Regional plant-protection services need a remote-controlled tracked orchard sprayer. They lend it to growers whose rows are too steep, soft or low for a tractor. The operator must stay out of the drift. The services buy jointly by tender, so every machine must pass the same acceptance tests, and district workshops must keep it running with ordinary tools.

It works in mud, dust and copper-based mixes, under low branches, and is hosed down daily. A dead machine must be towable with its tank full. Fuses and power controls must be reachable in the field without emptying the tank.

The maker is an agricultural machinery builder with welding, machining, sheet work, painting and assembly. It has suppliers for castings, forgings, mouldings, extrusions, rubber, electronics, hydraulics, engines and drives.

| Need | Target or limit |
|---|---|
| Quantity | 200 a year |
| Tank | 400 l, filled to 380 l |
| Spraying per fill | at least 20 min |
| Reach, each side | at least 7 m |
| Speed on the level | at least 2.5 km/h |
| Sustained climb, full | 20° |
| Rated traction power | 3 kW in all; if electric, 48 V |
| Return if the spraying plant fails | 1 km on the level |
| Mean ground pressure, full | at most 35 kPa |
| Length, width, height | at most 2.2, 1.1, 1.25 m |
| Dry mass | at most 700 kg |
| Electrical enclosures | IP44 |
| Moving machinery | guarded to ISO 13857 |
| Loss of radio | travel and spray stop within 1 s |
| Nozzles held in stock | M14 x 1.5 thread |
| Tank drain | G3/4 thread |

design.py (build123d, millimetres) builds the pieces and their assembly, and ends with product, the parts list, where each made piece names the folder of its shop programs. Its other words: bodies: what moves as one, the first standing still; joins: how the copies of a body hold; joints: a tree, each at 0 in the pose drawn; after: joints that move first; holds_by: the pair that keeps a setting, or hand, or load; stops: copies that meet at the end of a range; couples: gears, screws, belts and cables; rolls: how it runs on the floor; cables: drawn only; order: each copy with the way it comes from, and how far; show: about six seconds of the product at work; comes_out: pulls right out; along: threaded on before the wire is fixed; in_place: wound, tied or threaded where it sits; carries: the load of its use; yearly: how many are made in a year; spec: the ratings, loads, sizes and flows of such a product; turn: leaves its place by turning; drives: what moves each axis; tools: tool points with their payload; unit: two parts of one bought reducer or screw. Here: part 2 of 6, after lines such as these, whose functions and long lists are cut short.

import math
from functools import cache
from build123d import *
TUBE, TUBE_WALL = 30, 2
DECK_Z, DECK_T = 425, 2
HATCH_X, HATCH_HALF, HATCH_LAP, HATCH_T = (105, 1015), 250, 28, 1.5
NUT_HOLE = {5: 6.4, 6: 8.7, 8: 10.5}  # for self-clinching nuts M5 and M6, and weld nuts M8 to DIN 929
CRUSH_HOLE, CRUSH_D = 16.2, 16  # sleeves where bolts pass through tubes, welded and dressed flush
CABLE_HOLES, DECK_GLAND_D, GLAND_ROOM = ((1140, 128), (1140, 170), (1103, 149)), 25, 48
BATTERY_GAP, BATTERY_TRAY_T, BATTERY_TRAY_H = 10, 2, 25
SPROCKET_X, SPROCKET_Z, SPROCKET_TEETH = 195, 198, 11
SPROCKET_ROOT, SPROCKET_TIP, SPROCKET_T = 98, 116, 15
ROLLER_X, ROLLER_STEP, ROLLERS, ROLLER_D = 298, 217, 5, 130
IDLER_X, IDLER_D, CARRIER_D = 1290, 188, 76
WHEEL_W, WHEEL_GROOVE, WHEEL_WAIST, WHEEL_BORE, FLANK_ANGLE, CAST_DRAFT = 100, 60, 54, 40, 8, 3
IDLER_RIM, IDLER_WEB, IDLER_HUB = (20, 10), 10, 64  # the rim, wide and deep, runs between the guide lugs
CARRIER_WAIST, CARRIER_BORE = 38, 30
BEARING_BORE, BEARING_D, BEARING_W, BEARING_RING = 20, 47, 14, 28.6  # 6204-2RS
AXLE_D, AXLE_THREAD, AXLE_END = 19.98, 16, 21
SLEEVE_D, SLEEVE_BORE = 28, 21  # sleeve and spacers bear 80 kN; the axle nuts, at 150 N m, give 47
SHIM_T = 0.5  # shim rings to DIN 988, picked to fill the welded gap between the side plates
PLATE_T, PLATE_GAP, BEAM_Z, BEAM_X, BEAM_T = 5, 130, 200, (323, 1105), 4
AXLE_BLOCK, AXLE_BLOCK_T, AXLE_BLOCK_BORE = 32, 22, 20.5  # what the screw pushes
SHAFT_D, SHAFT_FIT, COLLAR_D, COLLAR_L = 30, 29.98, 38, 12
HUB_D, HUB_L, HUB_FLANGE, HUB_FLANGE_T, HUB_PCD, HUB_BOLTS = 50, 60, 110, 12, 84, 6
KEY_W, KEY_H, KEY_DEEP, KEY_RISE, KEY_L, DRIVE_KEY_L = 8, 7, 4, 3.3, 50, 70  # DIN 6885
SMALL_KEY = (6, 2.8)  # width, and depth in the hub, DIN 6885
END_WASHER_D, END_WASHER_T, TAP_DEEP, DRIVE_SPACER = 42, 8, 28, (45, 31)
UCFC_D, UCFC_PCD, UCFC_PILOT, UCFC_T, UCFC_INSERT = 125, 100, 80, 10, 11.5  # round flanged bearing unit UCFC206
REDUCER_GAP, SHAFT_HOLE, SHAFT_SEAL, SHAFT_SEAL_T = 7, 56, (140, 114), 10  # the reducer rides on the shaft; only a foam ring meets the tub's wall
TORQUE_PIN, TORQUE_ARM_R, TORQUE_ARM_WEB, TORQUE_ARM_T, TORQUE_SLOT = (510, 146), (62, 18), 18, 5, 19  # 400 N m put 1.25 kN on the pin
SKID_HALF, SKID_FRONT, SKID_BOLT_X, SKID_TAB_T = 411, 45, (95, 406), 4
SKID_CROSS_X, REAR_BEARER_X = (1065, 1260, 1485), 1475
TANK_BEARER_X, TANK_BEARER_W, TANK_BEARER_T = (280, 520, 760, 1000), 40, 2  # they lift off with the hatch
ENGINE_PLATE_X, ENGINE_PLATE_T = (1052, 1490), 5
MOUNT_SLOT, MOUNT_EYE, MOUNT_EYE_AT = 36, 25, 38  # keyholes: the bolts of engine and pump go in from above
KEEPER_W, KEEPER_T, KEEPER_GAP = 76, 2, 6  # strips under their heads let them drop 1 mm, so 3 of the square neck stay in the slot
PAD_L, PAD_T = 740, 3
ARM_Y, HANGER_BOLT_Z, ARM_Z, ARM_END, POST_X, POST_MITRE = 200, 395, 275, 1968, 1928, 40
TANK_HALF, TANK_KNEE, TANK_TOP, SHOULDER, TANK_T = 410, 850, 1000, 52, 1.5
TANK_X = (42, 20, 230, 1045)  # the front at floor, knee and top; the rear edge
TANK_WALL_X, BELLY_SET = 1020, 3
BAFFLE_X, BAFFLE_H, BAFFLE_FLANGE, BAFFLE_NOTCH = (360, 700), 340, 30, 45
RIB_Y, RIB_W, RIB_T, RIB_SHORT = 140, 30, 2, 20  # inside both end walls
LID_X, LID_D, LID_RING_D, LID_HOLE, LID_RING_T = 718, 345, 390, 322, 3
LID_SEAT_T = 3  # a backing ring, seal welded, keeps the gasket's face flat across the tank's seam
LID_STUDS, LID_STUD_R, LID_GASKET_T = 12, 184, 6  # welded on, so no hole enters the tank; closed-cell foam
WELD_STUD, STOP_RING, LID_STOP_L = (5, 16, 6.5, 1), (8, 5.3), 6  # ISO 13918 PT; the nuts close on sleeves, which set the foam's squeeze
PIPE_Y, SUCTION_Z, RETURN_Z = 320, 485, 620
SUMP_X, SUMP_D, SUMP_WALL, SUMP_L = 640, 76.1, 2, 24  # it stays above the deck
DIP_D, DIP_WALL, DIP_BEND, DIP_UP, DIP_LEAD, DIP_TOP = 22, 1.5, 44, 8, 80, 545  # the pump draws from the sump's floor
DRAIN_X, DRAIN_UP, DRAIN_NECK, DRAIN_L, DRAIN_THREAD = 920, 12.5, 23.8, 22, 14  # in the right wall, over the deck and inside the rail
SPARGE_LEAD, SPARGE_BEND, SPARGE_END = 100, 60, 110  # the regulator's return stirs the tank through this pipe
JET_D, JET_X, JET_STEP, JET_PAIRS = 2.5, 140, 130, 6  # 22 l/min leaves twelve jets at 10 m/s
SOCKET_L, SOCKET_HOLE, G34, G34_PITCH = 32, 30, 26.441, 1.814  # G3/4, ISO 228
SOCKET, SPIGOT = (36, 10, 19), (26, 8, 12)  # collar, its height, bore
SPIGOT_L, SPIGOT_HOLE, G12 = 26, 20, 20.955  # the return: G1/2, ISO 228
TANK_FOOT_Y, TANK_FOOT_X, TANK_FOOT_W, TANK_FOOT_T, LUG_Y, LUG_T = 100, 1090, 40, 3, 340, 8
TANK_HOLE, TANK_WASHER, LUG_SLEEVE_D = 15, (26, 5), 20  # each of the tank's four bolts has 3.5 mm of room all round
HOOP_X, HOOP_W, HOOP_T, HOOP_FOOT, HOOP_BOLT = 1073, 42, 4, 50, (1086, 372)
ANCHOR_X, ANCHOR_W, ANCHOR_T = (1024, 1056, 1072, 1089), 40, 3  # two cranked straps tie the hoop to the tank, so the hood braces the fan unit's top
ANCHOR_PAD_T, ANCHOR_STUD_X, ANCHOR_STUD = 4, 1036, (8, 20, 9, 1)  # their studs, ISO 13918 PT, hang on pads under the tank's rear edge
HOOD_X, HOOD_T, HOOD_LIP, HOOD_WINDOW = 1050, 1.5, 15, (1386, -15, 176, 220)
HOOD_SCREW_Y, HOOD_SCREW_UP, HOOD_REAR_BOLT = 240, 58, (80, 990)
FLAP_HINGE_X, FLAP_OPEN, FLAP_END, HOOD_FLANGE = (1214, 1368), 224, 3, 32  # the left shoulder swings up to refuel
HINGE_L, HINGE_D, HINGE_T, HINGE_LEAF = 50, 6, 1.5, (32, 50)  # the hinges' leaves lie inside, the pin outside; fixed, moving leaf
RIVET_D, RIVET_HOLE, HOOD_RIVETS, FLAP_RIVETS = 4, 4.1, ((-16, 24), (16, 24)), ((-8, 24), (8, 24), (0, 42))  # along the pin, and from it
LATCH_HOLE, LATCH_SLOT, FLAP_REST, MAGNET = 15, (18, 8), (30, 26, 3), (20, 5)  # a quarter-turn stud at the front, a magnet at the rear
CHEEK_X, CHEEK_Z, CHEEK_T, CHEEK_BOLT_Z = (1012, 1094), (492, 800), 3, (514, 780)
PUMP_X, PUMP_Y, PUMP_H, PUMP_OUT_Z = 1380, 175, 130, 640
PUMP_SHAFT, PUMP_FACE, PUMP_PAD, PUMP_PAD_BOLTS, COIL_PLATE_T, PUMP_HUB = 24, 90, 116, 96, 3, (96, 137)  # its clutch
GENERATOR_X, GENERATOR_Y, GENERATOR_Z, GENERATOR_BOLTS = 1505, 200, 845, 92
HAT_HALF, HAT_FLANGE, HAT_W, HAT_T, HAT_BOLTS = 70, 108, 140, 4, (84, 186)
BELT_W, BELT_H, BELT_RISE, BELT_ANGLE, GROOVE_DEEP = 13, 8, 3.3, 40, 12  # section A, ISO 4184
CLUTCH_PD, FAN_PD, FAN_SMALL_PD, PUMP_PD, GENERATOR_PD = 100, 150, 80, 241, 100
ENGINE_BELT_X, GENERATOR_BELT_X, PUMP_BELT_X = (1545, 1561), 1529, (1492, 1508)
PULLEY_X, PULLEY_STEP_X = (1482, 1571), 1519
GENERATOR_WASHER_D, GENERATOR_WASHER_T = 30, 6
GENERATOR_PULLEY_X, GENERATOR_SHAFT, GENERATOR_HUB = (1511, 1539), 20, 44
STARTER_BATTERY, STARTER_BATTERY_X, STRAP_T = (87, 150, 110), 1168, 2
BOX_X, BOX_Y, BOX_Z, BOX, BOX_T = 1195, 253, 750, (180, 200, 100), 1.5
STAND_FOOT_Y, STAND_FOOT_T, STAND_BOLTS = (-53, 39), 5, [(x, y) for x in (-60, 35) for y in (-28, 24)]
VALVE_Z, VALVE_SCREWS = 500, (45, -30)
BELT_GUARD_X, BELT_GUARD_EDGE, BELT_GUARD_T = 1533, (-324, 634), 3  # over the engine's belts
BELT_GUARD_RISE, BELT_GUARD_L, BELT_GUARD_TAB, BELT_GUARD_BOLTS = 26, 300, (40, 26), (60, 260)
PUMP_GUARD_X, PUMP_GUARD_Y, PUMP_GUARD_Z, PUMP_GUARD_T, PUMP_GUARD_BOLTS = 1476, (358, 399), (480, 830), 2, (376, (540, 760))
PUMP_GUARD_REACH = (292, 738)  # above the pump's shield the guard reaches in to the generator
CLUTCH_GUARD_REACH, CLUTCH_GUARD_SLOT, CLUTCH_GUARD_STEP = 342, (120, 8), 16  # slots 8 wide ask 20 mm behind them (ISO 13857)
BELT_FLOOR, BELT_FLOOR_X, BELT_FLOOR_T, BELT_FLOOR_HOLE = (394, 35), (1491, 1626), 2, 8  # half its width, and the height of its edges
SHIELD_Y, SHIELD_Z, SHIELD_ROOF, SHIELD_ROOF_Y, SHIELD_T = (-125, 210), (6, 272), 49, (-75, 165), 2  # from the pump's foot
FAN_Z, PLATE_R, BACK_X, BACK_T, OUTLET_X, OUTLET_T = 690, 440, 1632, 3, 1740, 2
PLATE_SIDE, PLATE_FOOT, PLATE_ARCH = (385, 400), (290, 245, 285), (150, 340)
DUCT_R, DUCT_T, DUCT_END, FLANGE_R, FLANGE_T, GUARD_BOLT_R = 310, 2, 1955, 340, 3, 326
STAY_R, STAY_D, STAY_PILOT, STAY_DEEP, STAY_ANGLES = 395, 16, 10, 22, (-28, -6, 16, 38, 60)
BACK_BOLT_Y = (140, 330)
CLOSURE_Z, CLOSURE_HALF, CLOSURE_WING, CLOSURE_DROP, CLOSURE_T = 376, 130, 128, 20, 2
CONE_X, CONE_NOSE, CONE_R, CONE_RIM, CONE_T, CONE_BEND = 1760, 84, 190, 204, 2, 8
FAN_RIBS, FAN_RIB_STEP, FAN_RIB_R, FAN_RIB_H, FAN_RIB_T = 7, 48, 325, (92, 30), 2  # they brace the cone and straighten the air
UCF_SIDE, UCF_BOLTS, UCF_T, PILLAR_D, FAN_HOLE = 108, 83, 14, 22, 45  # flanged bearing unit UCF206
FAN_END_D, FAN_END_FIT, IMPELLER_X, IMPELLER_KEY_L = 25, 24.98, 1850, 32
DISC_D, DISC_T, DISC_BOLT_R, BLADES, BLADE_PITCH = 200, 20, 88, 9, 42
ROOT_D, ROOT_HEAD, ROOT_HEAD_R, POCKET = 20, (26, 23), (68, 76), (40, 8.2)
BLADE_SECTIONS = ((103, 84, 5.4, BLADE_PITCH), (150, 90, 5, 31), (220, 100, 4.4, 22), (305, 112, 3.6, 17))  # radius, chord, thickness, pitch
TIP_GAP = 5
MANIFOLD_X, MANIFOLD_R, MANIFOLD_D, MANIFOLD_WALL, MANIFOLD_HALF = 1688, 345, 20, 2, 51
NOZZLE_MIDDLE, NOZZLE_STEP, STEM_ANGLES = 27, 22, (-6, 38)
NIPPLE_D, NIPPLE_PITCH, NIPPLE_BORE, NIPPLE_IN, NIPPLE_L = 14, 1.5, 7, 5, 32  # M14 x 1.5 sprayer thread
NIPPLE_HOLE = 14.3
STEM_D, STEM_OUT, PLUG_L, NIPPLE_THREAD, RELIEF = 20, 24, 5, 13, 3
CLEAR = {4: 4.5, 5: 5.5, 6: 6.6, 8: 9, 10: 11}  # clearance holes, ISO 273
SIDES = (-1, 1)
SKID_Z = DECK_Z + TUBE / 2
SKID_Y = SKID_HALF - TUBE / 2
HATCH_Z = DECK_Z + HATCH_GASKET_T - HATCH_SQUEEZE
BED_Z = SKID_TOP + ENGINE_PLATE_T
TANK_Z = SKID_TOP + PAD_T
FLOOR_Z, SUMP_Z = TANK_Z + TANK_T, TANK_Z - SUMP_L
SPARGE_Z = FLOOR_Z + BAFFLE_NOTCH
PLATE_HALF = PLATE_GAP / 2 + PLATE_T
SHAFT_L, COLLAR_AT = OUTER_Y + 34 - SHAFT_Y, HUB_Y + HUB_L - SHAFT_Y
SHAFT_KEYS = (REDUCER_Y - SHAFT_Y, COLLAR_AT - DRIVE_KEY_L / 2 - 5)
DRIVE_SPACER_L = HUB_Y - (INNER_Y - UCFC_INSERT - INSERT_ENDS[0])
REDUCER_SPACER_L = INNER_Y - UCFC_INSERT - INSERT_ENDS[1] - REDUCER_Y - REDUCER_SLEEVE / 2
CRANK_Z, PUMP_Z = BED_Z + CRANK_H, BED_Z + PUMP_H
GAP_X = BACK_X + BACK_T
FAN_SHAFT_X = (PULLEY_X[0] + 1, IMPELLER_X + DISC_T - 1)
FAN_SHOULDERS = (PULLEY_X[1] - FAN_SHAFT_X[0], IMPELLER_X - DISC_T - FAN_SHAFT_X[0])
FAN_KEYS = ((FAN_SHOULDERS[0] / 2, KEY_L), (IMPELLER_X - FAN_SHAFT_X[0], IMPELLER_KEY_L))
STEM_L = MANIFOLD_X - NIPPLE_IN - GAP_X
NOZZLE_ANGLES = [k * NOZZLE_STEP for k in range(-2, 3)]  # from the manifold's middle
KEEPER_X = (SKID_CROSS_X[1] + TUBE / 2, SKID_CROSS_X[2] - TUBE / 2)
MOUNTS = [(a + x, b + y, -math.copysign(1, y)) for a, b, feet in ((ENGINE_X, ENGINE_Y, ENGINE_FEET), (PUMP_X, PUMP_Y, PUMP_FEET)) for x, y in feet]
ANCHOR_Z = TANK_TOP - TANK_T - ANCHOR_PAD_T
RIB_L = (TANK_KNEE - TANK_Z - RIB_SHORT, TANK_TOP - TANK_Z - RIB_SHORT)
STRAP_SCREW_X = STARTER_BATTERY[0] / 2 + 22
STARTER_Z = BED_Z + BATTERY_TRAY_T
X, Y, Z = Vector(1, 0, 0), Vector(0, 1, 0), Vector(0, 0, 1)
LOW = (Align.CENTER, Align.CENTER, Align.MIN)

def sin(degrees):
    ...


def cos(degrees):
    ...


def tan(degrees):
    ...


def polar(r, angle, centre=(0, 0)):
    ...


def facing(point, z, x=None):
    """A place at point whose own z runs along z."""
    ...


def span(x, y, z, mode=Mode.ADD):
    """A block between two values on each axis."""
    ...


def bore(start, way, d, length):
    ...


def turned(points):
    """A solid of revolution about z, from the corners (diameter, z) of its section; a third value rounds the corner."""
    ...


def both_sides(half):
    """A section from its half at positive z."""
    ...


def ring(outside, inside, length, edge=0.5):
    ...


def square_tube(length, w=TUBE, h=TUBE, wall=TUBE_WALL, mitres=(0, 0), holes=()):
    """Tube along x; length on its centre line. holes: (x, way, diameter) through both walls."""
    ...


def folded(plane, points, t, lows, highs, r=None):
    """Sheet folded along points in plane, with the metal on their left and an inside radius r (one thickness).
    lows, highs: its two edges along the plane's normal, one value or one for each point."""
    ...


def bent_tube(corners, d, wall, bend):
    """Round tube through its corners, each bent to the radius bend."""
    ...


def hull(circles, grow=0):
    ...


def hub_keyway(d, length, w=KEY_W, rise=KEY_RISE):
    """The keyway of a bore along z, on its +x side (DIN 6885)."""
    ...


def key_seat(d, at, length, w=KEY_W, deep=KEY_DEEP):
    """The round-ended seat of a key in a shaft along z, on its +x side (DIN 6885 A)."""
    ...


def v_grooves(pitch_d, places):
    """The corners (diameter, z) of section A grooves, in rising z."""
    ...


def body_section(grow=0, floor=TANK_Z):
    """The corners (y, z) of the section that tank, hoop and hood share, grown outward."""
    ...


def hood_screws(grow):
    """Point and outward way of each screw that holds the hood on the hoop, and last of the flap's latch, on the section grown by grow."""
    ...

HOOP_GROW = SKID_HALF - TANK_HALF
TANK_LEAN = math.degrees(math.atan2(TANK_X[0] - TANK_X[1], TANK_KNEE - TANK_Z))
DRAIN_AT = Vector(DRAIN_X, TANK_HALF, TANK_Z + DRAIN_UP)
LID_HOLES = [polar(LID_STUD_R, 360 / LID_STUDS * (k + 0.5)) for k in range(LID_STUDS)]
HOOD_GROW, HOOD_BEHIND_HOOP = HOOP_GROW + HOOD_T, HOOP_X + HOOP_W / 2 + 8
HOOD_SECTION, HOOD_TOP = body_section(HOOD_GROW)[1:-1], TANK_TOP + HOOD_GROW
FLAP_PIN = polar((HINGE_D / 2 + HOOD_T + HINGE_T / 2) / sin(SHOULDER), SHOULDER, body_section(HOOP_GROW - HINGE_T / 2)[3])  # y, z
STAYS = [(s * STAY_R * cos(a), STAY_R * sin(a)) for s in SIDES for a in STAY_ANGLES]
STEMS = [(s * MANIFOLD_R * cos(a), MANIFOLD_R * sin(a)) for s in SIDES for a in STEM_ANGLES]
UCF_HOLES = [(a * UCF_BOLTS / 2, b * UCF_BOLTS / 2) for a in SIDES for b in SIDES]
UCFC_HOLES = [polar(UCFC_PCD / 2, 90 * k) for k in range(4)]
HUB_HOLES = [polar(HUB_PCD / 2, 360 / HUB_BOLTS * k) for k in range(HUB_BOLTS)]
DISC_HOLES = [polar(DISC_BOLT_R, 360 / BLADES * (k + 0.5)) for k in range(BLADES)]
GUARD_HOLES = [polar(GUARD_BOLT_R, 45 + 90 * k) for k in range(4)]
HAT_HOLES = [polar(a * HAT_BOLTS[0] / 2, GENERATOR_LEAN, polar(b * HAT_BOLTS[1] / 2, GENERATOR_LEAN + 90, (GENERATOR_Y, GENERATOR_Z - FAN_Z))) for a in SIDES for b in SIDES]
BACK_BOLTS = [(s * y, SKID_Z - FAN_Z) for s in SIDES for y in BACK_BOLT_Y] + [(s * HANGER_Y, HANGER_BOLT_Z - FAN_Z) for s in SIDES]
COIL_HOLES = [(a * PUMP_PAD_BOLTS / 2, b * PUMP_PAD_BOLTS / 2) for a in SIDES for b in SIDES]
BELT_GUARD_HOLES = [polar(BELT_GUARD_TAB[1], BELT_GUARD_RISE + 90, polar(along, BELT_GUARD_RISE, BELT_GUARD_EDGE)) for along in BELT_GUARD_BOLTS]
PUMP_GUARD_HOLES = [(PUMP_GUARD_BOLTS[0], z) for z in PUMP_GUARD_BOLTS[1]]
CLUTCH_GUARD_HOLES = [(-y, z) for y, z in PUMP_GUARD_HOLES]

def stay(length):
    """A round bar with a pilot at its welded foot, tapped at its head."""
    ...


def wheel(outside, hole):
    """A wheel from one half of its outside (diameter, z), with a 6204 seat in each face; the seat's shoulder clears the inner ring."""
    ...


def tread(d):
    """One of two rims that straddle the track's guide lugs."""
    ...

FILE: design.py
ROLLER_WAIST = (WHEEL_WAIST, WHEEL_GROOVE / 2 - (ROLLER_D - WHEEL_WAIST) / 2 * tan(FLANK_ANGLE), 6)


@cache
def make_road_roller():
    return wheel([ROLLER_WAIST, *tread(ROLLER_D)], WHEEL_BORE)


@cache
def make_carrier_roller():
    return wheel([(CARRIER_WAIST, WHEEL_GROOVE / 2), *tread(CARRIER_D)], CARRIER_BORE)


IDLER_SECTION = [(IDLER_D, IDLER_RIM[0] / 2 - 2), (IDLER_D - 4, IDLER_RIM[0] / 2), (IDLER_D - 2 * IDLER_RIM[1], IDLER_RIM[0] / 2, 3),
                 (IDLER_D - 2 * IDLER_RIM[1] - 10, IDLER_WEB / 2, 5), (IDLER_HUB + (WHEEL_W - IDLER_WEB) * tan(CAST_DRAFT), IDLER_WEB / 2, 6), (IDLER_HUB, WHEEL_W / 2)]


@cache
def make_idler():
    return wheel(IDLER_SECTION, WHEEL_BORE)


def axle(grip):
    """It ends in M16 threads, just inside what its nuts clamp, grip from its middle."""
    body, end = grip - 1, grip + AXLE_END
    return turned(both_sides([(AXLE_D, body - 0.5), (AXLE_D - 1, body), (AXLE_THREAD, body), (AXLE_THREAD, end - 1.5), (AXLE_THREAD - 3, end), (0, end)]))


@cache
def make_axle():
    return axle(PLATE_HALF)


@cache
def make_idler_axle():
    return axle(PLATE_HALF + AXLE_BLOCK_T)


@cache
def make_axle_block():
    with BuildPart() as block:
        Box(AXLE_BLOCK, AXLE_BLOCK, AXLE_BLOCK_T, align=LOW)
        bore((0, 0, 0), Z, AXLE_BLOCK_BORE, AXLE_BLOCK_T)
    return block.part


@cache
def make_bearing_sleeve():
    return ring(SLEEVE_D, SLEEVE_BORE, WHEEL_W - 2 * BEARING_W)


@cache
def make_wheel_spacer():
    return ring(SLEEVE_D, SLEEVE_BORE, (PLATE_GAP - WHEEL_W) / 2 - SHIM_T)


@cache
def make_sprocket():
    with BuildPart() as sprocket:
        with BuildSketch() as outline:
            Circle(SPROCKET_ROOT)
            with PolarLocations(0, SPROCKET_TEETH, start_angle=90):
                Polygon((SPROCKET_ROOT - 4, -12), (SPROCKET_TIP, -4.5), (SPROCKET_TIP, 4.5), (SPROCKET_ROOT - 4, 12), align=None)
            fillet(outline.vertices().filter_by(lambda v: math.hypot(v.X, v.Y) > SPROCKET_ROOT + 5), 3)
            fillet(outline.vertices().filter_by(lambda v: math.hypot(v.X, v.Y) < SPROCKET_ROOT + 1), 4)
            Circle(HUB_D / 2 + 0.15, mode=Mode.SUBTRACT)
            with Locations(*HUB_HOLES):
                Circle(CLEAR[10] / 2, mode=Mode.SUBTRACT)
        extrude(amount=SPROCKET_T / 2, both=True)
    return sprocket.part


@cache
def make_sprocket_hub():
    seat = (HUB_L + SPROCKET_T) / 2
    with BuildPart() as hub:
        add(turned([(SHAFT_D + 2, 0), (HUB_D - 2, 0), (HUB_D, 1), (HUB_D, seat), (HUB_FLANGE, seat), (HUB_FLANGE, seat + HUB_FLANGE_T),
                    (HUB_D, seat + HUB_FLANGE_T), (HUB_D, HUB_L - 1), (HUB_D - 2, HUB_L), (SHAFT_D + 2, HUB_L), (SHAFT_D, HUB_L - 1), (SHAFT_D, 1)]))
        hub_keyway(SHAFT_D, HUB_L)
        for x, y in HUB_HOLES:
            bore((x, y, seat), Z, 10, HUB_FLANGE_T)  # M10
    return hub.part


@cache
def make_drive_shaft():
    with BuildPart() as shaft:
        add(turned([(0, 0), (SHAFT_FIT - 2, 0), (SHAFT_FIT, 1), (SHAFT_FIT, COLLAR_AT), (COLLAR_D, COLLAR_AT), (COLLAR_D, COLLAR_AT + COLLAR_L),
                    (SHAFT_FIT, COLLAR_AT + COLLAR_L), (SHAFT_FIT, SHAFT_L - 1), (SHAFT_FIT - 2, SHAFT_L), (0, SHAFT_L)]))
        for at in SHAFT_KEYS:
            key_seat(SHAFT_D, at, DRIVE_KEY_L)
        bore((0, 0, 0), Z, 10, TAP_DEEP)  # M10
    return shaft.part


@cache
def make_drive_spacer():
    with BuildPart() as spacer:
        add(ring(*DRIVE_SPACER, DRIVE_SPACER_L))
        hub_keyway(SHAFT_D, DRIVE_SPACER_L)
    return spacer.part


@cache
def make_reducer_spacer():
    return ring(*DRIVE_SPACER, REDUCER_SPACER_L)


@cache
def make_shaft_seal():
    return ring(*SHAFT_SEAL, SHAFT_SEAL_T, edge=0)


@cache
def make_torque_arm():
    """It holds the gearmotor against turning only; the slot and the rubber take up what the weldment strays."""
    pin, (root, tip) = Vector(TORQUE_PIN) - (SPROCKET_X, SPROCKET_Z), TORQUE_ARM_R
    lean = math.degrees(math.atan2(pin.Y, pin.X))
    with BuildPart() as arm:
        with BuildSketch():
            add(hull([((0, 0), root), ((pin.X, pin.Y), tip)]))
            add(hull([(polar(share * pin.length, lean), root + share * (tip - root) - TORQUE_ARM_WEB) for share in (0.3, 0.75)]), mode=Mode.SUBTRACT)
            Circle(UCFC_PCD / 2 - 15, mode=Mode.SUBTRACT)
            with Locations(*UCFC_HOLES):
                Circle(CLEAR[10] / 2, mode=Mode.SUBTRACT)
            with Locations(pin):
                SlotOverall(TORQUE_SLOT, CLEAR[10], rotation=lean, mode=Mode.SUBTRACT)
        extrude(amount=TORQUE_ARM_T)
    return arm.part


@cache
def make_end_washer():
    return ring(END_WASHER_D, CLEAR[10], END_WASHER_T, edge=0)


# ---------------------------------------------------------------- Skid and hood

@cache
def make_skid_side():
    holes = [(x - SKID_FRONT, Y, CRUSH_HOLE) for x in SKID_BOLT_X] + [(REAR_BEARER_X - SKID_FRONT, Z, CRUSH_HOLE)]
    return square_tube(BACK_X - SKID_FRONT, holes=holes)


@cache
def make_skid_cross():
    return square_tube(2 * (SKID_HALF - TUBE))


@cache
def make_skid_front():
    return square_tube(2 * (SKID_HALF - TUBE), holes=[(SKID_HALF - TUBE + s * LUG_Y, Y, LUG_SLEEVE_D + 0.2) for s in SIDES])


@cache
def make_tank_bearer():
    """A channel, notched over the hatch: its ends stand on the deck, carry the tank, and set the gasket's squeeze."""
    half, notch = TANK_BEARER_W / 2, HATCH_HALF + HATCH_LAP + 4
    with BuildPart() as bearer:
        add(folded(Plane.XZ, [(half, 0), (half, TUBE), (-half, TUBE), (-half, 0)], TANK_BEARER_T, -PAD_L / 2, PAD_L / 2))
        span((-half, half), (-notch, notch), (0, HATCH_Z + HATCH_T - DECK_Z), Mode.SUBTRACT)
    return bearer.part


@cache
def make_skid_rear():
    return square_tube(2 * (SKID_HALF - TUBE), holes=[(SKID_HALF - TUBE + s * y, Y, CRUSH_HOLE) for s in SIDES for y in BACK_BOLT_Y])


@cache
def make_hanger():
    return square_tube(DECK_Z - ARM_Z + TUBE / 2, holes=[(TUBE / 2, Z, CRUSH_HOLE), (HANGER_BOLT_Z - ARM_Z + TUBE / 2, Y, CRUSH_HOLE)])


@cache
def make_small_crush_sleeve():
    return ring(CRUSH_D, CLEAR[8], TUBE)


@cache
def make_large_crush_sleeve():
    return ring(CRUSH_D, CLEAR[10], TUBE)


@cache
def make_lug_sleeve():
    return ring(LUG_SLEEVE_D, TANK_HOLE, TUBE)


@cache
def make_bolt_keeper():
    with BuildPart() as keeper:
        Box(KEEPER_X[1] - KEEPER_X[0], KEEPER_W, KEEPER_T, align=LOW)
    return keeper.part


@cache
def make_engine_plate():
    with BuildPart() as plate:
        with BuildSketch():
            with Locations((sum(ENGINE_PLATE_X) / 2, 0)):
                RectangleRounded(ENGINE_PLATE_X[1] - ENGINE_PLATE_X[0], 2 * SKID_HALF, 4)
            for x, y, side in MOUNTS:  # slots, to tighten the belts
                ends = (y - side * (MOUNT_SLOT - CLEAR[10]) / 2, y + side * MOUNT_EYE_AT)
                add(hull([((x, end), CLEAR[10] / 2) for end in ends]), mode=Mode.SUBTRACT)
                with Locations((x, ends[1])):
                    Circle(MOUNT_EYE / 2, mode=Mode.SUBTRACT)
            with Locations(*[(REAR_BEARER_X, s * SKID_Y) for s in SIDES]):
                Circle(CLEAR[8] / 2, mode=Mode.SUBTRACT)
            with Locations(*[(TANK_FOOT_X, s * TANK_FOOT_Y) for s in SIDES]):
                Circle(NUT_HOLE[8] / 2, mode=Mode.SUBTRACT)
            with Locations(*[(STARTER_BATTERY_X + s * STRAP_SCREW_X, 0) for s in SIDES], *[(HOOP_BOLT[0], s * HOOP_BOLT[1]) for s in SIDES],
                           *[(BOX_X + x, BOX_Y + y) for x, y in STAND_BOLTS]):
                Circle(NUT_HOLE[6] / 2, mode=Mode.SUBTRACT)
            add(hull([(at, GLAND_ROOM / 2) for at in CABLE_HOLES]), mode=Mode.SUBTRACT)
        extrude(amount=ENGINE_PLATE_T)
    return plate.part


@cache
def make_tank_pad():
    with BuildPart() as pad:
        Box(PAD_L, TUBE - 6, PAD_T, align=LOW)
    return pad.part


@cache
def make_hoop():
    section = body_section(HOOP_GROW, BED_Z)
    toe = SKID_HALF - HOOP_FOOT
    with BuildPart() as hoop:
        add(folded(Plane.YZ, [(toe, BED_Z), *section, (-toe, BED_Z)], HOOP_T, HOOP_X - HOOP_W / 2, HOOP_X + HOOP_W / 2))
        *screws, latch = hood_screws(HOOP_GROW)
        for point, way in screws:
            bore(point, -way, NUT_HOLE[6], HOOP_T)
        with BuildSketch(Plane(facing(*latch))):
            SlotOverall(*LATCH_SLOT, rotation=90)
        extrude(amount=-HOOP_T, mode=Mode.SUBTRACT)
        for s in SIDES:
            bore((HOOP_BOLT[0], s * HOOP_BOLT[1], BED_Z), Z, CLEAR[6], HOOP_T)
            for z in CHEEK_BOLT_Z:
                bore((HOOP_X, s * SKID_HALF, z), Y * -s, NUT_HOLE[8], HOOP_T)
    return hoop.part


@cache
def make_hoop_anchor():
    """The tank's stud drops into its hole as the tank is lowered."""
    under_pad, under_hoop = ANCHOR_Z, TANK_TOP + HOOP_GROW - HOOP_T
    corners = list(zip(ANCHOR_X, (under_pad, under_pad, under_hoop, under_hoop)))
    with BuildPart() as anchor:
        add(folded(Plane.XZ, corners[::-1], ANCHOR_T, -ANCHOR_W / 2, ANCHOR_W / 2))
        bore((ANCHOR_STUD_X, 0, under_pad), -Z, TANK_HOLE, ANCHOR_T)
    return anchor.part


def shoulder_edge(side):
    """The knee (y, z) of the hood on this side, the end of the relief beside its lip, and the edge of the lip, which turns in."""
    knee = HOOD_SECTION[0]
    return [(side * y, z) for y, z in (knee, polar(5, 180 - SHOULDER, knee), polar(-HOOD_LIP, 90 - SHOULDER, knee))]


FIXED_LEAVES = [Pos(x, *FLAP_PIN) for x in FLAP_HINGE_X]

MOVING_LEAVES = [leaf * Rot(SHOULDER - 90, 0, 0) for leaf in FIXED_LEAVES]
HOOD_RIVET_AT = [leaf * facing((x, HINGE_T / 2 + HOOD_T, -r), Y) for leaf in FIXED_LEAVES for x, r in HOOD_RIVETS]
FLAP_RIVET_AT = [leaf * facing((x, -HINGE_T / 2 - HOOD_T, -r), -Y) for leaf in MOVING_LEAVES for x, r in FLAP_RIVETS]
LATCH = facing(*hood_screws(HOOD_GROW)[-1])


@cache
def make_hood():
    (knee, relief, lip), crease, top = shoulder_edge(1), HOOD_SECTION[1], HOOD_TOP
    edge, tab = FLAP_PIN[0] + HINGE_T / 2, HOOD_REAR_BOLT[0] + 25
    with BuildPart() as hood:
        add(folded(Plane.YZ, [knee, crease, (edge, top)], HOOD_T, HOOD_X, HOOD_BEHIND_HOOP - 2))
        add(folded(Plane.YZ, [relief, crease, (edge + 5, top)], HOOD_T, HOOD_BEHIND_HOOP - 2, HOOD_BEHIND_HOOP))
        add(folded(Plane.YZ, [lip, knee, crease, (edge, top), (edge, top - HOOD_FLANGE)], HOOD_T, HOOD_BEHIND_HOOP, BACK_X - 0.5))  # the flange carries the hinges
        for s in SIDES:  # reliefs beside the rear tab
            span((BACK_X - 6, BACK_X), (s * tab, s * (tab + 2)), (top - HOOD_T, top), Mode.SUBTRACT)
        span((BACK_X - 2 * HOOD_T, BACK_X), (-tab, tab), (top - HOOD_T, top), Mode.SUBTRACT)
        add(folded(Plane.XZ, [(BACK_X, HOOD_REAR_BOLT[1] - 13), (BACK_X, top), (BACK_X - 10, top)], HOOD_T, -tab, tab))
        with BuildSketch(Plane.XY.offset(top)):  # the silencer's heat leaves here
            with Locations(HOOD_WINDOW[:2]):
                RectangleRounded(*HOOD_WINDOW[2:], 3)
        extrude(amount=-HOOD_T, mode=Mode.SUBTRACT)
        for point, way in hood_screws(HOOD_GROW)[:-1]:
            bore(point, -way, CLEAR[6] + 1, HOOD_T)
        for s in SIDES:
            bore((BACK_X, s * HOOD_REAR_BOLT[0], HOOD_REAR_BOLT[1]), -X, CLEAR[6] + 1, HOOD_T)
        with Locations(*HOOD_RIVET_AT):
            Hole(RIVET_HOLE / 2, HOOD_T)
    return hood.part


@cache
def make_flap():
    (knee, relief, lip), crease = shoulder_edge(-1), HOOD_SECTION[2]
    with BuildPart() as flap:
        add(folded(Plane.YZ, [crease, knee], HOOD_T, HOOD_X, HOOD_BEHIND_HOOP - 2))
        add(folded(Plane.YZ, [crease, relief], HOOD_T, HOOD_BEHIND_HOOP - 2, HOOD_BEHIND_HOOP))
        add(folded(Plane.YZ, [crease, knee, lip], HOOD_T, HOOD_BEHIND_HOOP, BACK_X - FLAP_END))
        with Locations(LATCH):
            Hole(LATCH_HOLE / 2, HOOD_T)
        with Locations(*FLAP_RIVET_AT):
            Hole(RIVET_HOLE / 2, HOOD_T)
    return flap.part


@cache
def make_flap_rest():
    with BuildPart() as rest:
        with BuildSketch() as outline:
            Rectangle(*FLAP_REST[:2])
            fillet(outline.vertices().group_by(Axis.X)[0], 8)
        extrude(amount=FLAP_REST[2])
    return rest.part


@cache
def make_cheek():
    with BuildPart() as cheek:
        with BuildSketch() as outline:
            with Locations((sum(CHEEK_X) / 2, sum(CHEEK_Z) / 2)):
                Rectangle(CHEEK_X[1] - CHEEK_X[0], CHEEK_Z[1] - CHEEK_Z[0])
            fillet(outline.vertices(), 10)
            with Locations(*[(HOOP_X, z) for z in CHEEK_BOLT_Z]):
                Circle(CLEAR[8] / 2, mode=Mode.SUBTRACT)
        extrude(amount=CHEEK_T)
    return cheek.part


@cache
def make_belt_guard():
    """A roof over the run where the belts enter the clutch's pulley."""
    edge, t, along = BELT_GUARD_EDGE, BELT_GUARD_T, Vector(0, *polar(1, BELT_GUARD_RISE))
    with BuildPart() as guard:
        add(folded(Plane.YZ, [polar(BELT_GUARD_L, BELT_GUARD_RISE, edge), edge], t, BELT_GUARD_X, BACK_X - 3 * t))
        add(folded(Plane(origin=(0, *edge), x_dir=X, z_dir=along), [(BACK_X - 4 * t, 0), (BACK_X - t, 0), (BACK_X - t, -BELT_GUARD_TAB[0])], t, 20, BELT_GUARD_L))
        for at in BELT_GUARD_HOLES:
            bore((BACK_X, *at), -X, CLEAR[6] + 1, t)
    return guard.part


@cache
def make_pump_guard():
    (inner, outer), (reach, above) = PUMP_GUARD_Y, PUMP_GUARD_REACH
    with BuildPart() as guard:
        add(folded(Plane.XY, [(BACK_X, inner), (BACK_X, outer), (PUMP_GUARD_X, outer), (PUMP_GUARD_X, reach)], PUMP_GUARD_T, *PUMP_GUARD_Z))
        span((PUMP_GUARD_X, PUMP_GUARD_X + PUMP_GUARD_T), (reach, inner), (PUMP_GUARD_Z[0], above), Mode.SUBTRACT)
        for at in PUMP_GUARD_HOLES:
            bore((BACK_X, *at), -X, CLEAR[6] + 1, PUMP_GUARD_T)
    return guard.part


@cache
def make_clutch_guard():
    """It covers the clutch's outer side; the slots let its heat out."""
    inner, outer = PUMP_GUARD_Y
    with BuildPart() as guard:
        add(folded(Plane.XY, [(PUMP_GUARD_X, -CLUTCH_GUARD_REACH), (PUMP_GUARD_X, -outer), (BACK_X, -outer), (BACK_X, -inner)], PUMP_GUARD_T, *PUMP_GUARD_Z))
        with BuildSketch(Plane.XZ.offset(outer)):
            with Locations(((PUMP_GUARD_X + BACK_X) / 2, CRANK_Z)):
                with GridLocations(CLUTCH_GUARD_STEP, 0, 8, 1):
                    SlotOverall(*CLUTCH_GUARD_SLOT, rotation=90)
        extrude(amount=-PUMP_GUARD_T, mode=Mode.SUBTRACT)
        for at in CLUTCH_GUARD_HOLES:
            bore((BACK_X, *at), -X, CLEAR[6] + 1, PUMP_GUARD_T)
    return guard.part


@cache
def make_belt_floor():
    """It keeps hands off the belts from below; its round holes let water out, and ask 5 mm behind them (ISO 13857)."""
    half, rise = BELT_FLOOR
    with BuildPart() as floor:
        add(folded(Plane.YZ, [(-half, rise), (-half, 0), (half, 0), (half, rise)], BELT_FLOOR_T, *BELT_FLOOR_X))
        with BuildSketch():
            with Locations(((SKID_CROSS_X[2] + BACK_X - TUBE / 2) / 2, 0)):
                with GridLocations(25, 40, 4, 18):
                    Circle(BELT_FLOOR_HOLE / 2)
        extrude(amount=BELT_FLOOR_T, mode=Mode.SUBTRACT)
    return floor.part


@cache
def make_pump_shield():
    """It stands between the pump's controls and its pulley, and slides with the pump when the belts are set."""
    (low, top), web = SHIELD_Z, (PUMP_FACE, PUMP_FACE + SHIELD_T)
    with BuildPart() as shield:
        add(folded(Plane.XZ, [(PUMP_FACE + SHIELD_ROOF, top), (PUMP_FACE, top), (PUMP_FACE, low)], SHIELD_T, *[-y for y in SHIELD_ROOF_Y[::-1]]))
        span(web, SHIELD_Y, (low, top - 4 * SHIELD_T))
        holes = [(0, PUMP_H, 40), (-PUMP_PAD / 2 - 10, PUMP_H, 18), (PIPE_Y - PUMP_Y, PUMP_OUT_Z - BED_Z, 28)]  # crank, the coil's plug, pressure hose
        for y, z, d in holes + [(y, PUMP_H + z, CLEAR[6]) for y, z in COIL_HOLES]:
            bore((PUMP_FACE, y, z), X, d, SHIELD_T)
    return shield.part


@cache
def make_battery_strap():
    side, top, end = STARTER_BATTERY[0] / 2 + 2 * BATTERY_TRAY_T + STRAP_T + 1, STARTER_Z - BED_Z + STARTER_BATTERY[2], STRAP_SCREW_X + 10
    with BuildPart() as strap:
        add(folded(Plane.XZ, [(-end, 0), (-side, 0), (-side, top), (side, top), (side, 0), (end, 0)], STRAP_T, -15, 15))
        for s in SIDES:
            bore((s * STRAP_SCREW_X, 0, 0), Z, CLEAR[6], STRAP_T)
    return strap.part


# ---------------------------------------------------------------- Tank

def shell_half(side):
    """Side, shoulder and half the top; the halves meet in a seam along the middle."""
    section, fronts = [*body_section()[:3], (0, TANK_TOP)], [*TANK_X[:3], TANK_X[2]]
    with BuildPart() as shell:
        add(folded(Plane.YZ, [(side * y, z) for y, z in section][::side], TANK_T, fronts[::side], TANK_X[3]))
        bore((LID_X, 0, TANK_TOP), -Z, LID_HOLE, TANK_T)
        if side > 0:
            bore(DRAIN_AT, -Y, SOCKET[2], TANK_T)
    return shell.part


@cache
def make_tank_shell():
    return shell_half(-1)


@cache
def make_right_tank_shell():
    return shell_half(1)


@cache
def make_tank_belly():
    """Nose, front and floor in one piece, just inside the shell's edge."""
    inside = body_section(-TANK_T)
    halves = [inside[2][0] - 0.2, *[inside[0][0]] * 3]
    nose = (TANK_X[2] + BELLY_SET - 2, inside[2][1])
    knee = (TANK_X[1] + BELLY_SET + 2 * tan(TANK_LEAN), TANK_KNEE - 2)
    with BuildPart() as belly:
        add(folded(Plane.XZ, [nose, knee, (TANK_X[0] + BELLY_SET, TANK_Z), (TANK_X[3], TANK_Z)], TANK_T, [-v for v in halves], halves))
        bore((SUMP_X, PIPE_Y, TANK_Z), Z, SUMP_D - 2 * SUMP_WALL, TANK_T)
    return belly.part


@cache
def make_tank_wall():
    with BuildPart() as wall:
        with BuildSketch() as outline:
            Polygon(*body_section(-TANK_T, FLOOR_Z), align=None)
            fillet(outline.vertices().filter_by_position(Axis.Y, TANK_KNEE - 5, TANK_TOP), TANK_T)
            with Locations((PIPE_Y, SUCTION_Z)):
                Circle(SOCKET_HOLE / 2 + 0.1, mode=Mode.SUBTRACT)
            with Locations((PIPE_Y, RETURN_Z)):
                Circle(SPIGOT_HOLE / 2 + 0.1, mode=Mode.SUBTRACT)
        extrude(amount=TANK_T)
    return wall.part


@cache
def make_baffle():
    """Flanged along its top, and welded to the floor and both sides."""
    half, fall = TANK_HALF - TANK_T, (DIP_TOP - SUCTION_Z) / (TANK_WALL_X - DIP_LEAD - SUMP_X)
    dip = DIP_TOP - fall * (BAFFLE_X[1] - SUMP_X) - FLOOR_Z + 0.1
    with BuildPart() as baffle:
        add(folded(Plane.YZ, [(0, 0), (BAFFLE_H, 0), (BAFFLE_H, BAFFLE_FLANGE)], TANK_T, -half, half))
        with BuildSketch():
            with Locations((-half, 0), (0, 0), (half, 0)):
                Circle(BAFFLE_NOTCH)  # the tank drains through these
            with Locations((0, BAFFLE_NOTCH)):
                Circle(MANIFOLD_D / 2 + 0.2)  # the sparge pipe's seat
            with Locations((PIPE_Y, 0)):
                SlotCenterToCenter(2 * dip, DIP_D + 0.4, rotation=90)  # the dip tube's
            with Locations((0, 190)):
                with GridLocations(250, 0, 3, 1):
                    Circle(85)
        extrude(amount=TANK_T, mode=Mode.SUBTRACT)
    return baffle.part


@cache
def make_sump():
    return ring(SUMP_D, SUMP_D - 2 * SUMP_WALL, SUMP_L, edge=0)


@cache
def make_sump_floor():
    with BuildPart() as floor:
        Cylinder(SUMP_D / 2, TANK_T, align=LOW)
    return floor.part


@cache
def make_drain_nipple():  # G3/4 male
    neck, inside = DRAIN_NECK, SOCKET[2]
    return turned([(inside, 0), (neck, 0), (neck, DRAIN_L - DRAIN_THREAD), (G34, DRAIN_L - DRAIN_THREAD), (G34, DRAIN_L - 1.5), (G34 - 3, DRAIN_L), (inside, DRAIN_L)])


DIP_PATH = [Vector(TANK_WALL_X - TANK_T, PIPE_Y, SUCTION_Z), Vector(TANK_WALL_X - DIP_LEAD, PIPE_Y, SUCTION_Z),
            Vector(SUMP_X, PIPE_Y, DIP_TOP), Vector(SUMP_X, PIPE_Y, SUMP_Z + DIP_UP)]
SPARGE_PATH = [Vector(TANK_WALL_X - TANK_T, PIPE_Y, RETURN_Z), Vector(TANK_WALL_X - SPARGE_LEAD, PIPE_Y, RETURN_Z),
               Vector(TANK_WALL_X - SPARGE_LEAD, 0, SPARGE_Z), Vector(SPARGE_END, 0, SPARGE_Z)]
JET_XS = [JET_X + k * JET_STEP for k in range(JET_PAIRS)]


@cache
def make_dip_tube():
    return bent_tube(DIP_PATH, DIP_D, DIP_WALL, DIP_BEND)


@cache
def make_sparge_pipe():
    """Of the manifolds' tube; its jets sweep the floor of all three compartments."""
    with BuildPart() as pipe:
        add(bent_tube(SPARGE_PATH, MANIFOLD_D, MANIFOLD_WALL, SPARGE_BEND))
        for x in JET_XS:
            bore((x, -MANIFOLD_D, SPARGE_Z), Y, JET_D, 2 * MANIFOLD_D)
    return pipe.part


def tank_rib(length):
    with BuildPart() as rib:
        with BuildSketch() as outline:
            Rectangle(RIB_W, length, align=(Align.MIN, Align.CENTER))
            chamfer(outline.vertices().group_by(Axis.X)[-1], RIB_W / 2)
        extrude(amount=RIB_T)
    return rib.part


@cache
def make_front_rib():
    return tank_rib(RIB_L[0])


@cache
def make_rear_rib():
    return tank_rib(RIB_L[1])


def wall_nipple(sizes, hole, thread, length):
    """A male pipe thread on a collar that is welded into the tank's wall."""
    d, collar, inside = sizes
    neck = collar + RELIEF + 1
    return turned([(inside, -TANK_T), (hole, -TANK_T), (hole, 0), (d, 0), (d, collar), (thread - 3, collar), (thread - 3, neck), (thread, neck),
                   (thread, length - 1.5), (thread - 3, length), (inside, length)])


@cache
def make_tank_socket():  # G3/4 male
    return wall_nipple(SOCKET, SOCKET_HOLE, G34, SOCKET_L)


@cache
def make_return_spigot():  # G1/2 male
    return wall_nipple(SPIGOT, SPIGOT_HOLE, G12, SPIGOT_L)


@cache
def make_tank_lug():
    with BuildPart() as lug:
        with BuildSketch() as outline:
            Rectangle(34, TANK_Z - SKID_Z + 12, align=(Align.CENTER, Align.MAX))
            fillet(outline.vertices().group_by(Axis.Y)[0], 6)
            with Locations((0, SKID_Z - TANK_Z)):
                Circle(8 / 2, mode=Mode.SUBTRACT)  # M8
        extrude(amount=LUG_T)
    return lug.part


@cache
def make_tank_foot():
    reach = TANK_FOOT_X - TANK_WALL_X
    with BuildPart() as foot:
        add(folded(Plane.XZ, [(0, 70), (0, 0), (reach + 16, 0)], TANK_FOOT_T, -TANK_FOOT_W / 2, TANK_FOOT_W / 2))
        with BuildSketch():
            with Locations((reach, 0)):
                SlotOverall(TANK_HOLE + 3, TANK_HOLE)
        extrude(amount=TANK_FOOT_T, mode=Mode.SUBTRACT)
    return foot.part


@cache
def make_anchor_pad():
    """It stays clear of the seam round the tank's rear wall."""
    with BuildPart() as pad:
        span((ANCHOR_X[0], TANK_X[3]), (-ANCHOR_W / 2, ANCHOR_W / 2), (0, ANCHOR_PAD_T))
    return pad.part


@cache
def make_tank_washer():
    return ring(TANK_WASHER[0], CLEAR[8], TANK_WASHER[1], edge=0)


@cache
def make_lid_gasket():
    with BuildPart() as gasket:
        with BuildSketch():
            Circle(LID_RING_D / 2)
            Circle(LID_HOLE / 2, mode=Mode.SUBTRACT)
            with Locations(*LID_HOLES):
                Circle(STOP_RING[0] / 2 + 0.2, mode=Mode.SUBTRACT)
        extrude(amount=LID_GASKET_T)
    return gasket.part


@cache
def make_filler_seat():
    return ring(LID_RING_D, LID_HOLE, LID_SEAT_T, edge=0)


# ---------------------------------------------------------------- Fan unit

def fan_outline():
    """Back plate and outlet plate, about the fan's axis: a round top, tapered sides, two feet."""
    side, (outer, inner, foot), arch = PLATE_SIDE, PLATE_FOOT, PLATE_ARCH
    corners = [(-side[0], side[1]), (-outer, foot), (outer, foot), side]
    with BuildSketch() as outline:
        add(hull([((0, 0), PLATE_R)] + [((y, z - FAN_Z), 0) for y, z in corners]))
        Polygon((-inner, foot - FAN_Z), (inner, foot - FAN_Z), (arch[0], arch[1] - FAN_Z), (-arch[0], arch[1] - FAN_Z), align=None, mode=Mode.SUBTRACT)
    return outline.sketch


@cache
def make_back_plate():
    nuts = [(y, z - FAN_Z) for y, z in BELT_GUARD_HOLES + PUMP_GUARD_HOLES + CLUTCH_GUARD_HOLES]
    nuts += [(s * y, z - FAN_Z) for s in SIDES for y, z in (HOOD_REAR_BOLT, (VALVE_SCREWS[0], VALVE_Z + VALVE_SCREWS[1]))]
    with BuildPart() as plate:
        with BuildSketch():
            add(fan_outline())
            for d, places in ((FAN_HOLE, [(0, 0)]), (CLEAR[10], UCF_HOLES + BACK_BOLTS), (STAY_PILOT + 0.2, STAYS), (NIPPLE_D + 1, STEMS), (CLEAR[8], HAT_HOLES), (NUT_HOLE[6], nuts)):
                with Locations(*places):
                    Circle(d / 2, mode=Mode.SUBTRACT)
        extrude(amount=BACK_T)
    return plate.part


@cache
def make_outlet_plate():
    with BuildPart() as plate:
        with BuildSketch():
            add(fan_outline())
            Circle(DUCT_R - DUCT_T, mode=Mode.SUBTRACT)
            with Locations(*STAYS):
                Circle(CLEAR[8] / 2, mode=Mode.SUBTRACT)
            with Locations(*GUARD_HOLES):
                Circle(NUT_HOLE[6] / 2, mode=Mode.SUBTRACT)
        extrude(amount=OUTLET_T)
    return plate.part


@cache
def make_outlet_stay():
    return stay(OUTLET_X - GAP_X)


@cache
def make_closure():
    """Shuts the bottom of the air gap."""
    tip = polar(CLOSURE_WING, -CLOSURE_DROP, (CLOSURE_HALF, 0))
    return folded(Plane.YZ, [tip, (CLOSURE_HALF, 0), (-CLOSURE_HALF, 0), (-tip[0], tip[1])], CLOSURE_T, 0, OUTLET_X - GAP_X - 1)


@cache
def make_duct():
    with BuildPart() as duct:
        with BuildSketch():
            Circle(DUCT_R)
            Circle(DUCT_R - DUCT_T, mode=Mode.SUBTRACT)
        extrude(amount=DUCT_END - OUTLET_X - OUTLET_T)
    return duct.part


@cache
def make_duct_flange():
    with BuildPart() as flange:
        with BuildSketch():
            Circle(FLANGE_R)
            Circle(DUCT_R - DUCT_T, mode=Mode.SUBTRACT)
            with Locations(*GUARD_HOLES):
                Circle(NUT_HOLE[6] / 2, mode=Mode.SUBTRACT)
        extrude(amount=FLANGE_T)
    return flange.part


POST_L = FAN_Z - DUCT_R / cos(POST_MITRE) + ARM_Y * tan(POST_MITRE) - ARM_Z - TUBE / 2


@cache
def make_duct_post():
    return square_tube(POST_L, mitres=(0, POST_MITRE))


@cache
def make_duct_arm():
    return square_tube(ARM_END - BACK_X + TUBE, holes=[(TUBE / 2, Y, CRUSH_HOLE)])


CONE_H = CONE_X - GAP_X - CONE_T  # inside; its rim lies on the back plate
CONE_SLOPE = math.degrees(math.atan2(CONE_H, CONE_R - CONE_NOSE))


def cone_face(off):
    """Points (r, z) of the cone at off from its inside: centre hole; start, middle and end of the nose's bend and of the rim's; edge."""
    nose = (CONE_NOSE - CONE_BEND * tan(CONE_SLOPE / 2), CONE_BEND)
    rim = (CONE_R + CONE_BEND * tan(CONE_SLOPE / 2), CONE_H - CONE_BEND)
    return [(FAN_HOLE / 2, -off), *[polar(CONE_BEND + off, -90 + k * CONE_SLOPE / 2, nose) for k in (0, 1, 2)],
            *[polar(CONE_BEND - off, 90 + k * CONE_SLOPE / 2, rim) for k in (2, 1, 0)], (CONE_RIM, CONE_H - off)]


@cache
def make_deflector_cone():
    """Welded to the back plate, it makes a closed box that carries both of the fan's bearings."""
    with BuildPart() as cone:
        with BuildSketch(Plane.XZ):
            with BuildLine():
                inside, outside = cone_face(0), cone_face(CONE_T)
                for face in (inside, outside):
                    ThreePointArc(*face[1:4])
                    Line(*face[3:5])
                    ThreePointArc(*face[4:7])
                Polyline(inside[6], inside[7], outside[7], outside[6])
                Polyline(outside[1], outside[0], inside[0], inside[1])
            make_face()
        revolve(axis=Axis.Z)
        for x, y in UCF_HOLES:
            bore((x, y, 0), -Z, CLEAR[10], CONE_T)
    return cone.part


@cache
def make_fan_rib():
    """x is the radius on the fan, y the height over the back plate; a corner is cut back round the cone's rim."""
    def on_cone(high):
        return (CONE_R + CONE_T / sin(CONE_SLOPE) - high / tan(CONE_SLOPE), high)

    snipe = 12
    with BuildPart() as rib:
        with BuildSketch():
            Polygon((CONE_RIM + snipe / 2, 0), (FAN_RIB_R, 0), (FAN_RIB_R, FAN_RIB_H[1]), on_cone(FAN_RIB_H[0]), on_cone(snipe), (CONE_RIM, snipe), align=None)
        extrude(amount=FAN_RIB_T)
    return rib.part


@cache
def make_bearing_pillar():
    length = CONE_H
    with BuildPart() as pillar:
        Cylinder(PILLAR_D / 2, length, align=LOW)
        chamfer(pillar.edges().filter_by(GeomType.CIRCLE), 0.5)
        bore((0, 0, 0), Z, 10, TAP_DEEP)  # M10
        bore((0, 0, length), -Z, 10, TAP_DEEP)
    return pillar.part


@cache
def make_fan_shaft():
    length, (front, rear) = FAN_SHAFT_X[1] - FAN_SHAFT_X[0], FAN_SHOULDERS
    with BuildPart() as shaft:
        add(turned([(0, 0), (FAN_END_FIT - 2, 0), (FAN_END_FIT, 1), (FAN_END_FIT, front), (SHAFT_FIT - 1, front), (SHAFT_FIT, front + 0.5),
                    (SHAFT_FIT, rear - 0.5), (SHAFT_FIT - 1, rear), (FAN_END_FIT, rear), (FAN_END_FIT, length - 1), (FAN_END_FIT - 2, length), (0, length)]))
        for at, key in FAN_KEYS:
            key_seat(FAN_END_D, at, key)
        bore((0, 0, 0), Z, 10, TAP_DEEP)  # M10
        bore((0, 0, length), -Z, 10, TAP_DEEP)
    return shaft.part


@cache
def make_fan_pulley():
    length, step = PULLEY_X[1] - PULLEY_X[0], PULLEY_STEP_X - PULLEY_X[0]
    small, large = FAN_SMALL_PD + 2 * BELT_RISE, FAN_PD + 2 * BELT_RISE
    with BuildPart() as pulley:
        add(turned([(FAN_END_D + 1, 0), (small, 0), *v_grooves(FAN_SMALL_PD, [x - PULLEY_X[0] for x in PUMP_BELT_X]), (small, step), (large, step),
                    *v_grooves(FAN_PD, [x - PULLEY_X[0] for x in (GENERATOR_BELT_X, *ENGINE_BELT_X)]), (large, length),
                    (FAN_END_D + 1, length), (FAN_END_D, length - 0.5), (FAN_END_D, 0.5)]))
        hub_keyway(FAN_END_D, length)
    return pulley.part


@cache
def make_generator_pulley():
    length, groove = GENERATOR_PULLEY_X[1] - GENERATOR_PULLEY_X[0], GENERATOR_BELT_X - GENERATOR_PULLEY_X[0]
    rim, step = GENERATOR_PD + 2 * BELT_RISE, 2 * groove - length
    with BuildPart() as pulley:
        add(turned([(GENERATOR_SHAFT + 1, 0), (GENERATOR_HUB, 0), (GENERATOR_HUB, step), (rim, step), *v_grooves(GENERATOR_PD, [groove]), (rim, length),
                    (GENERATOR_SHAFT + 1, length), (GENERATOR_SHAFT, length - 0.5), (GENERATOR_SHAFT, 0.5)]))
        hub_keyway(GENERATOR_SHAFT, length, *SMALL_KEY)
    return pulley.part


@cache
def make_generator_washer():
    return ring(GENERATOR_WASHER_D, CLEAR[8], GENERATOR_WASHER_T, edge=0)


@cache
def make_generator_bracket():
    """A hat section: the generator stands on its crown, and its slotted flanges slide on the back plate."""
    depth, leg = BACK_X - GENERATOR_X, HAT_HALF + HAT_T
    with BuildPart() as hat:
        add(folded(Plane.YZ, [(-HAT_FLANGE, depth - HAT_T), (-leg, depth - HAT_T), (-leg, 0), (leg, 0), (leg, depth - HAT_T), (HAT_FLANGE, depth - HAT_T)],
                   HAT_T, -HAT_W / 2, HAT_W / 2))
        with BuildSketch():
            Circle(GENERATOR_HUB / 2 + 3)
            with GridLocations(GENERATOR_BOLTS, GENERATOR_BOLTS, 2, 2):
                Circle(CLEAR[8] / 2)
        extrude(amount=HAT_T, mode=Mode.SUBTRACT)
        with BuildSketch(Plane.XY.offset(depth)):
            with GridLocations(*HAT_BOLTS, 2, 2):
                SlotOverall(32, CLEAR[8])
        extrude(amount=-HAT_T, mode=Mode.SUBTRACT)
    return hat.part


@cache
def make_hub_disc():
    """Half of the impeller's hub; z = 0 is the face that closes on the blades' roots."""
    with BuildPart() as disc:
        add(turned([(FAN_END_D, 0), (FAN_END_D, 0.5 - DISC_T), (FAN_END_D + 1, -DISC_T), (DISC_D - 6, -DISC_T), (DISC_D, 3 - DISC_T), (DISC_D, 0)]))
        hub_keyway(FAN_END_D, DISC_T)
        with PolarLocations(ROOT_HEAD_R[1], BLADES):
            Cylinder(ROOT_D / 2, DISC_D / 4, rotation=(0, 90, 0), align=LOW, mode=Mode.SUBTRACT)
            Sphere(ROOT_D / 2, rotation=(0, 90, 0), mode=Mode.SUBTRACT)
        with BuildSketch():
            with PolarLocations(ROOT_HEAD_R[1] - POCKET[1] / 2, BLADES):
                SlotOverall(*POCKET, rotation=90)
        extrude(amount=-ROOT_HEAD[1] / 2, mode=Mode.SUBTRACT)
        for x, y in DISC_HOLES:
            bore((x, y, 0), -Z, CLEAR[6], DISC_T)
    return disc.part


def blade_plane(radius, pitch):
    """The plane of a section, with x along its chord; the root's chord lies on z = 0."""
    return Plane(origin=(radius, 0, 0), x_dir=(0, *polar(1, pitch - BLADE_PITCH)), z_dir=X)


def aerofoil(radius, chord, thick, pitch):
    """A cambered section across x, leading edge toward +y."""
    upper = ((0, 0), (0.03, 0.36), (0.12, 0.64), (0.3, 0.8), (0.55, 0.7), (0.8, 0.42), (0.98, 0.16))
    lower = ((0, 0), (0.03, -0.13), (0.12, -0.19), (0.3, -0.2), (0.55, -0.18), (0.8, -0.16), (0.98, -0.14))
    with BuildSketch(blade_plane(radius, pitch)) as section:
        with BuildLine():
            for side in (upper, lower):
                points = [(chord * (0.45 - u), thick * v) for u, v in side]
                Spline(*points)
                Line(points[-1], (chord * -0.55, 0))
        make_face()
    return section.sketch


ROOT_CORE = ((0, ROOT_HEAD_R[0]), (14, ROOT_HEAD_R[0]), (12, 105), (2, 124), (0, 124))  # diameter, radius on the fan


@cache
def make_blade():
    """Twisted to meet the air at 4 degrees all along: at 2400 rpm nine move 4.2 m3/s at 580 Pa through both guards, and take 3.1 kW."""
    inner, outer = ROOT_HEAD_R
    with BuildPart() as blade:
        loft([aerofoil(*section) for section in BLADE_SECTIONS])
        Cylinder(DUCT_R - DUCT_T - TIP_GAP, DISC_D, mode=Mode.INTERSECT)
        add(turned([(0, inner), (ROOT_HEAD[1], inner), (ROOT_HEAD[0], inner + 2), (ROOT_HEAD[0], outer - 0.2), (ROOT_D, outer), (ROOT_D, 106), (1, 130), (0, 130)]), rotation=(0, 90, 0))
        with Locations(Rot(-BLADE_PITCH, 0, 0)):  # two flats on the head set the pitch
            for s in SIDES:
                span((inner, outer), (-ROOT_D, ROOT_D), (s * ROOT_HEAD[1] / 2, s * ROOT_D), Mode.SUBTRACT)
        add(turned(ROOT_CORE), rotation=(0, 90, 0), mode=Mode.SUBTRACT)
    return blade.part


MANIFOLD_TAIL = 12  # straight ends, for the plugs
STEM_TURNS = [a - NOZZLE_MIDDLE for a in STEM_ANGLES]

def manifold(hand):
    """Bent round z, its middle on +x; hand says to which side the two stems leave."""
    with BuildPart() as pipe:
        with BuildLine() as path:
            arc = CenterArc((0, 0), MANIFOLD_R, -MANIFOLD_HALF, 2 * MANIFOLD_HALF)
            Line(arc @ 0 - (arc % 0) * MANIFOLD_TAIL, arc @ 0)
            Line(arc @ 1, arc @ 1 + (arc % 1) * MANIFOLD_TAIL)
        with BuildSketch(Plane(origin=arc @ 0 - (arc % 0) * MANIFOLD_TAIL, z_dir=arc % 0)):
            Circle(MANIFOLD_D / 2)
            Circle(MANIFOLD_D / 2 - MANIFOLD_WALL, mode=Mode.SUBTRACT)
        sweep(path=path.wire())
        for a in NOZZLE_ANGLES:
            bore((*polar(MANIFOLD_R, a), 0), Vector(*polar(1, a)), NIPPLE_HOLE, MANIFOLD_D)
        for a in STEM_TURNS:
            bore((*polar(MANIFOLD_R, a), 0), Z * hand, NIPPLE_HOLE, MANIFOLD_D)
    return pipe.part


@cache
def make_left_manifold():
    return manifold(1)


@cache
def make_right_manifold():
    return manifold(-1)


@cache
def make_manifold_plug():
    d = MANIFOLD_D - 2 * MANIFOLD_WALL - 0.4
    return turned([(0, -PLUG_L), (d - 1, -PLUG_L), (d, 0.5 - PLUG_L), (d, 0), (MANIFOLD_D, 0), (MANIFOLD_D, 3), (0, 3)])


@cache
def make_nozzle_nipple():
    d, neck = NIPPLE_D, NIPPLE_L - NIPPLE_THREAD
    return turned([(NIPPLE_BORE, 0), (d, 0), (d, neck - RELIEF), (d - 2.5, neck - RELIEF), (d - 2.5, neck), (d, neck),
                   (d, NIPPLE_L - 1.2), (d - 2.4, NIPPLE_L), (NIPPLE_BORE, NIPPLE_L)])


@cache
def make_manifold_stem():
    d, end = NIPPLE_D, STEM_L + BACK_T + STEM_OUT
    return turned([(NIPPLE_BORE + 1, 0), (d - 0.1, 0), (d - 0.1, 12), (STEM_D, 12), (STEM_D, STEM_L), (d - 2.5, STEM_L), (d - 2.5, STEM_L + RELIEF), (d, STEM_L + RELIEF),
                   (d, end - 1.2), (d - 2.4, end), (NIPPLE_BORE + 1, end)])
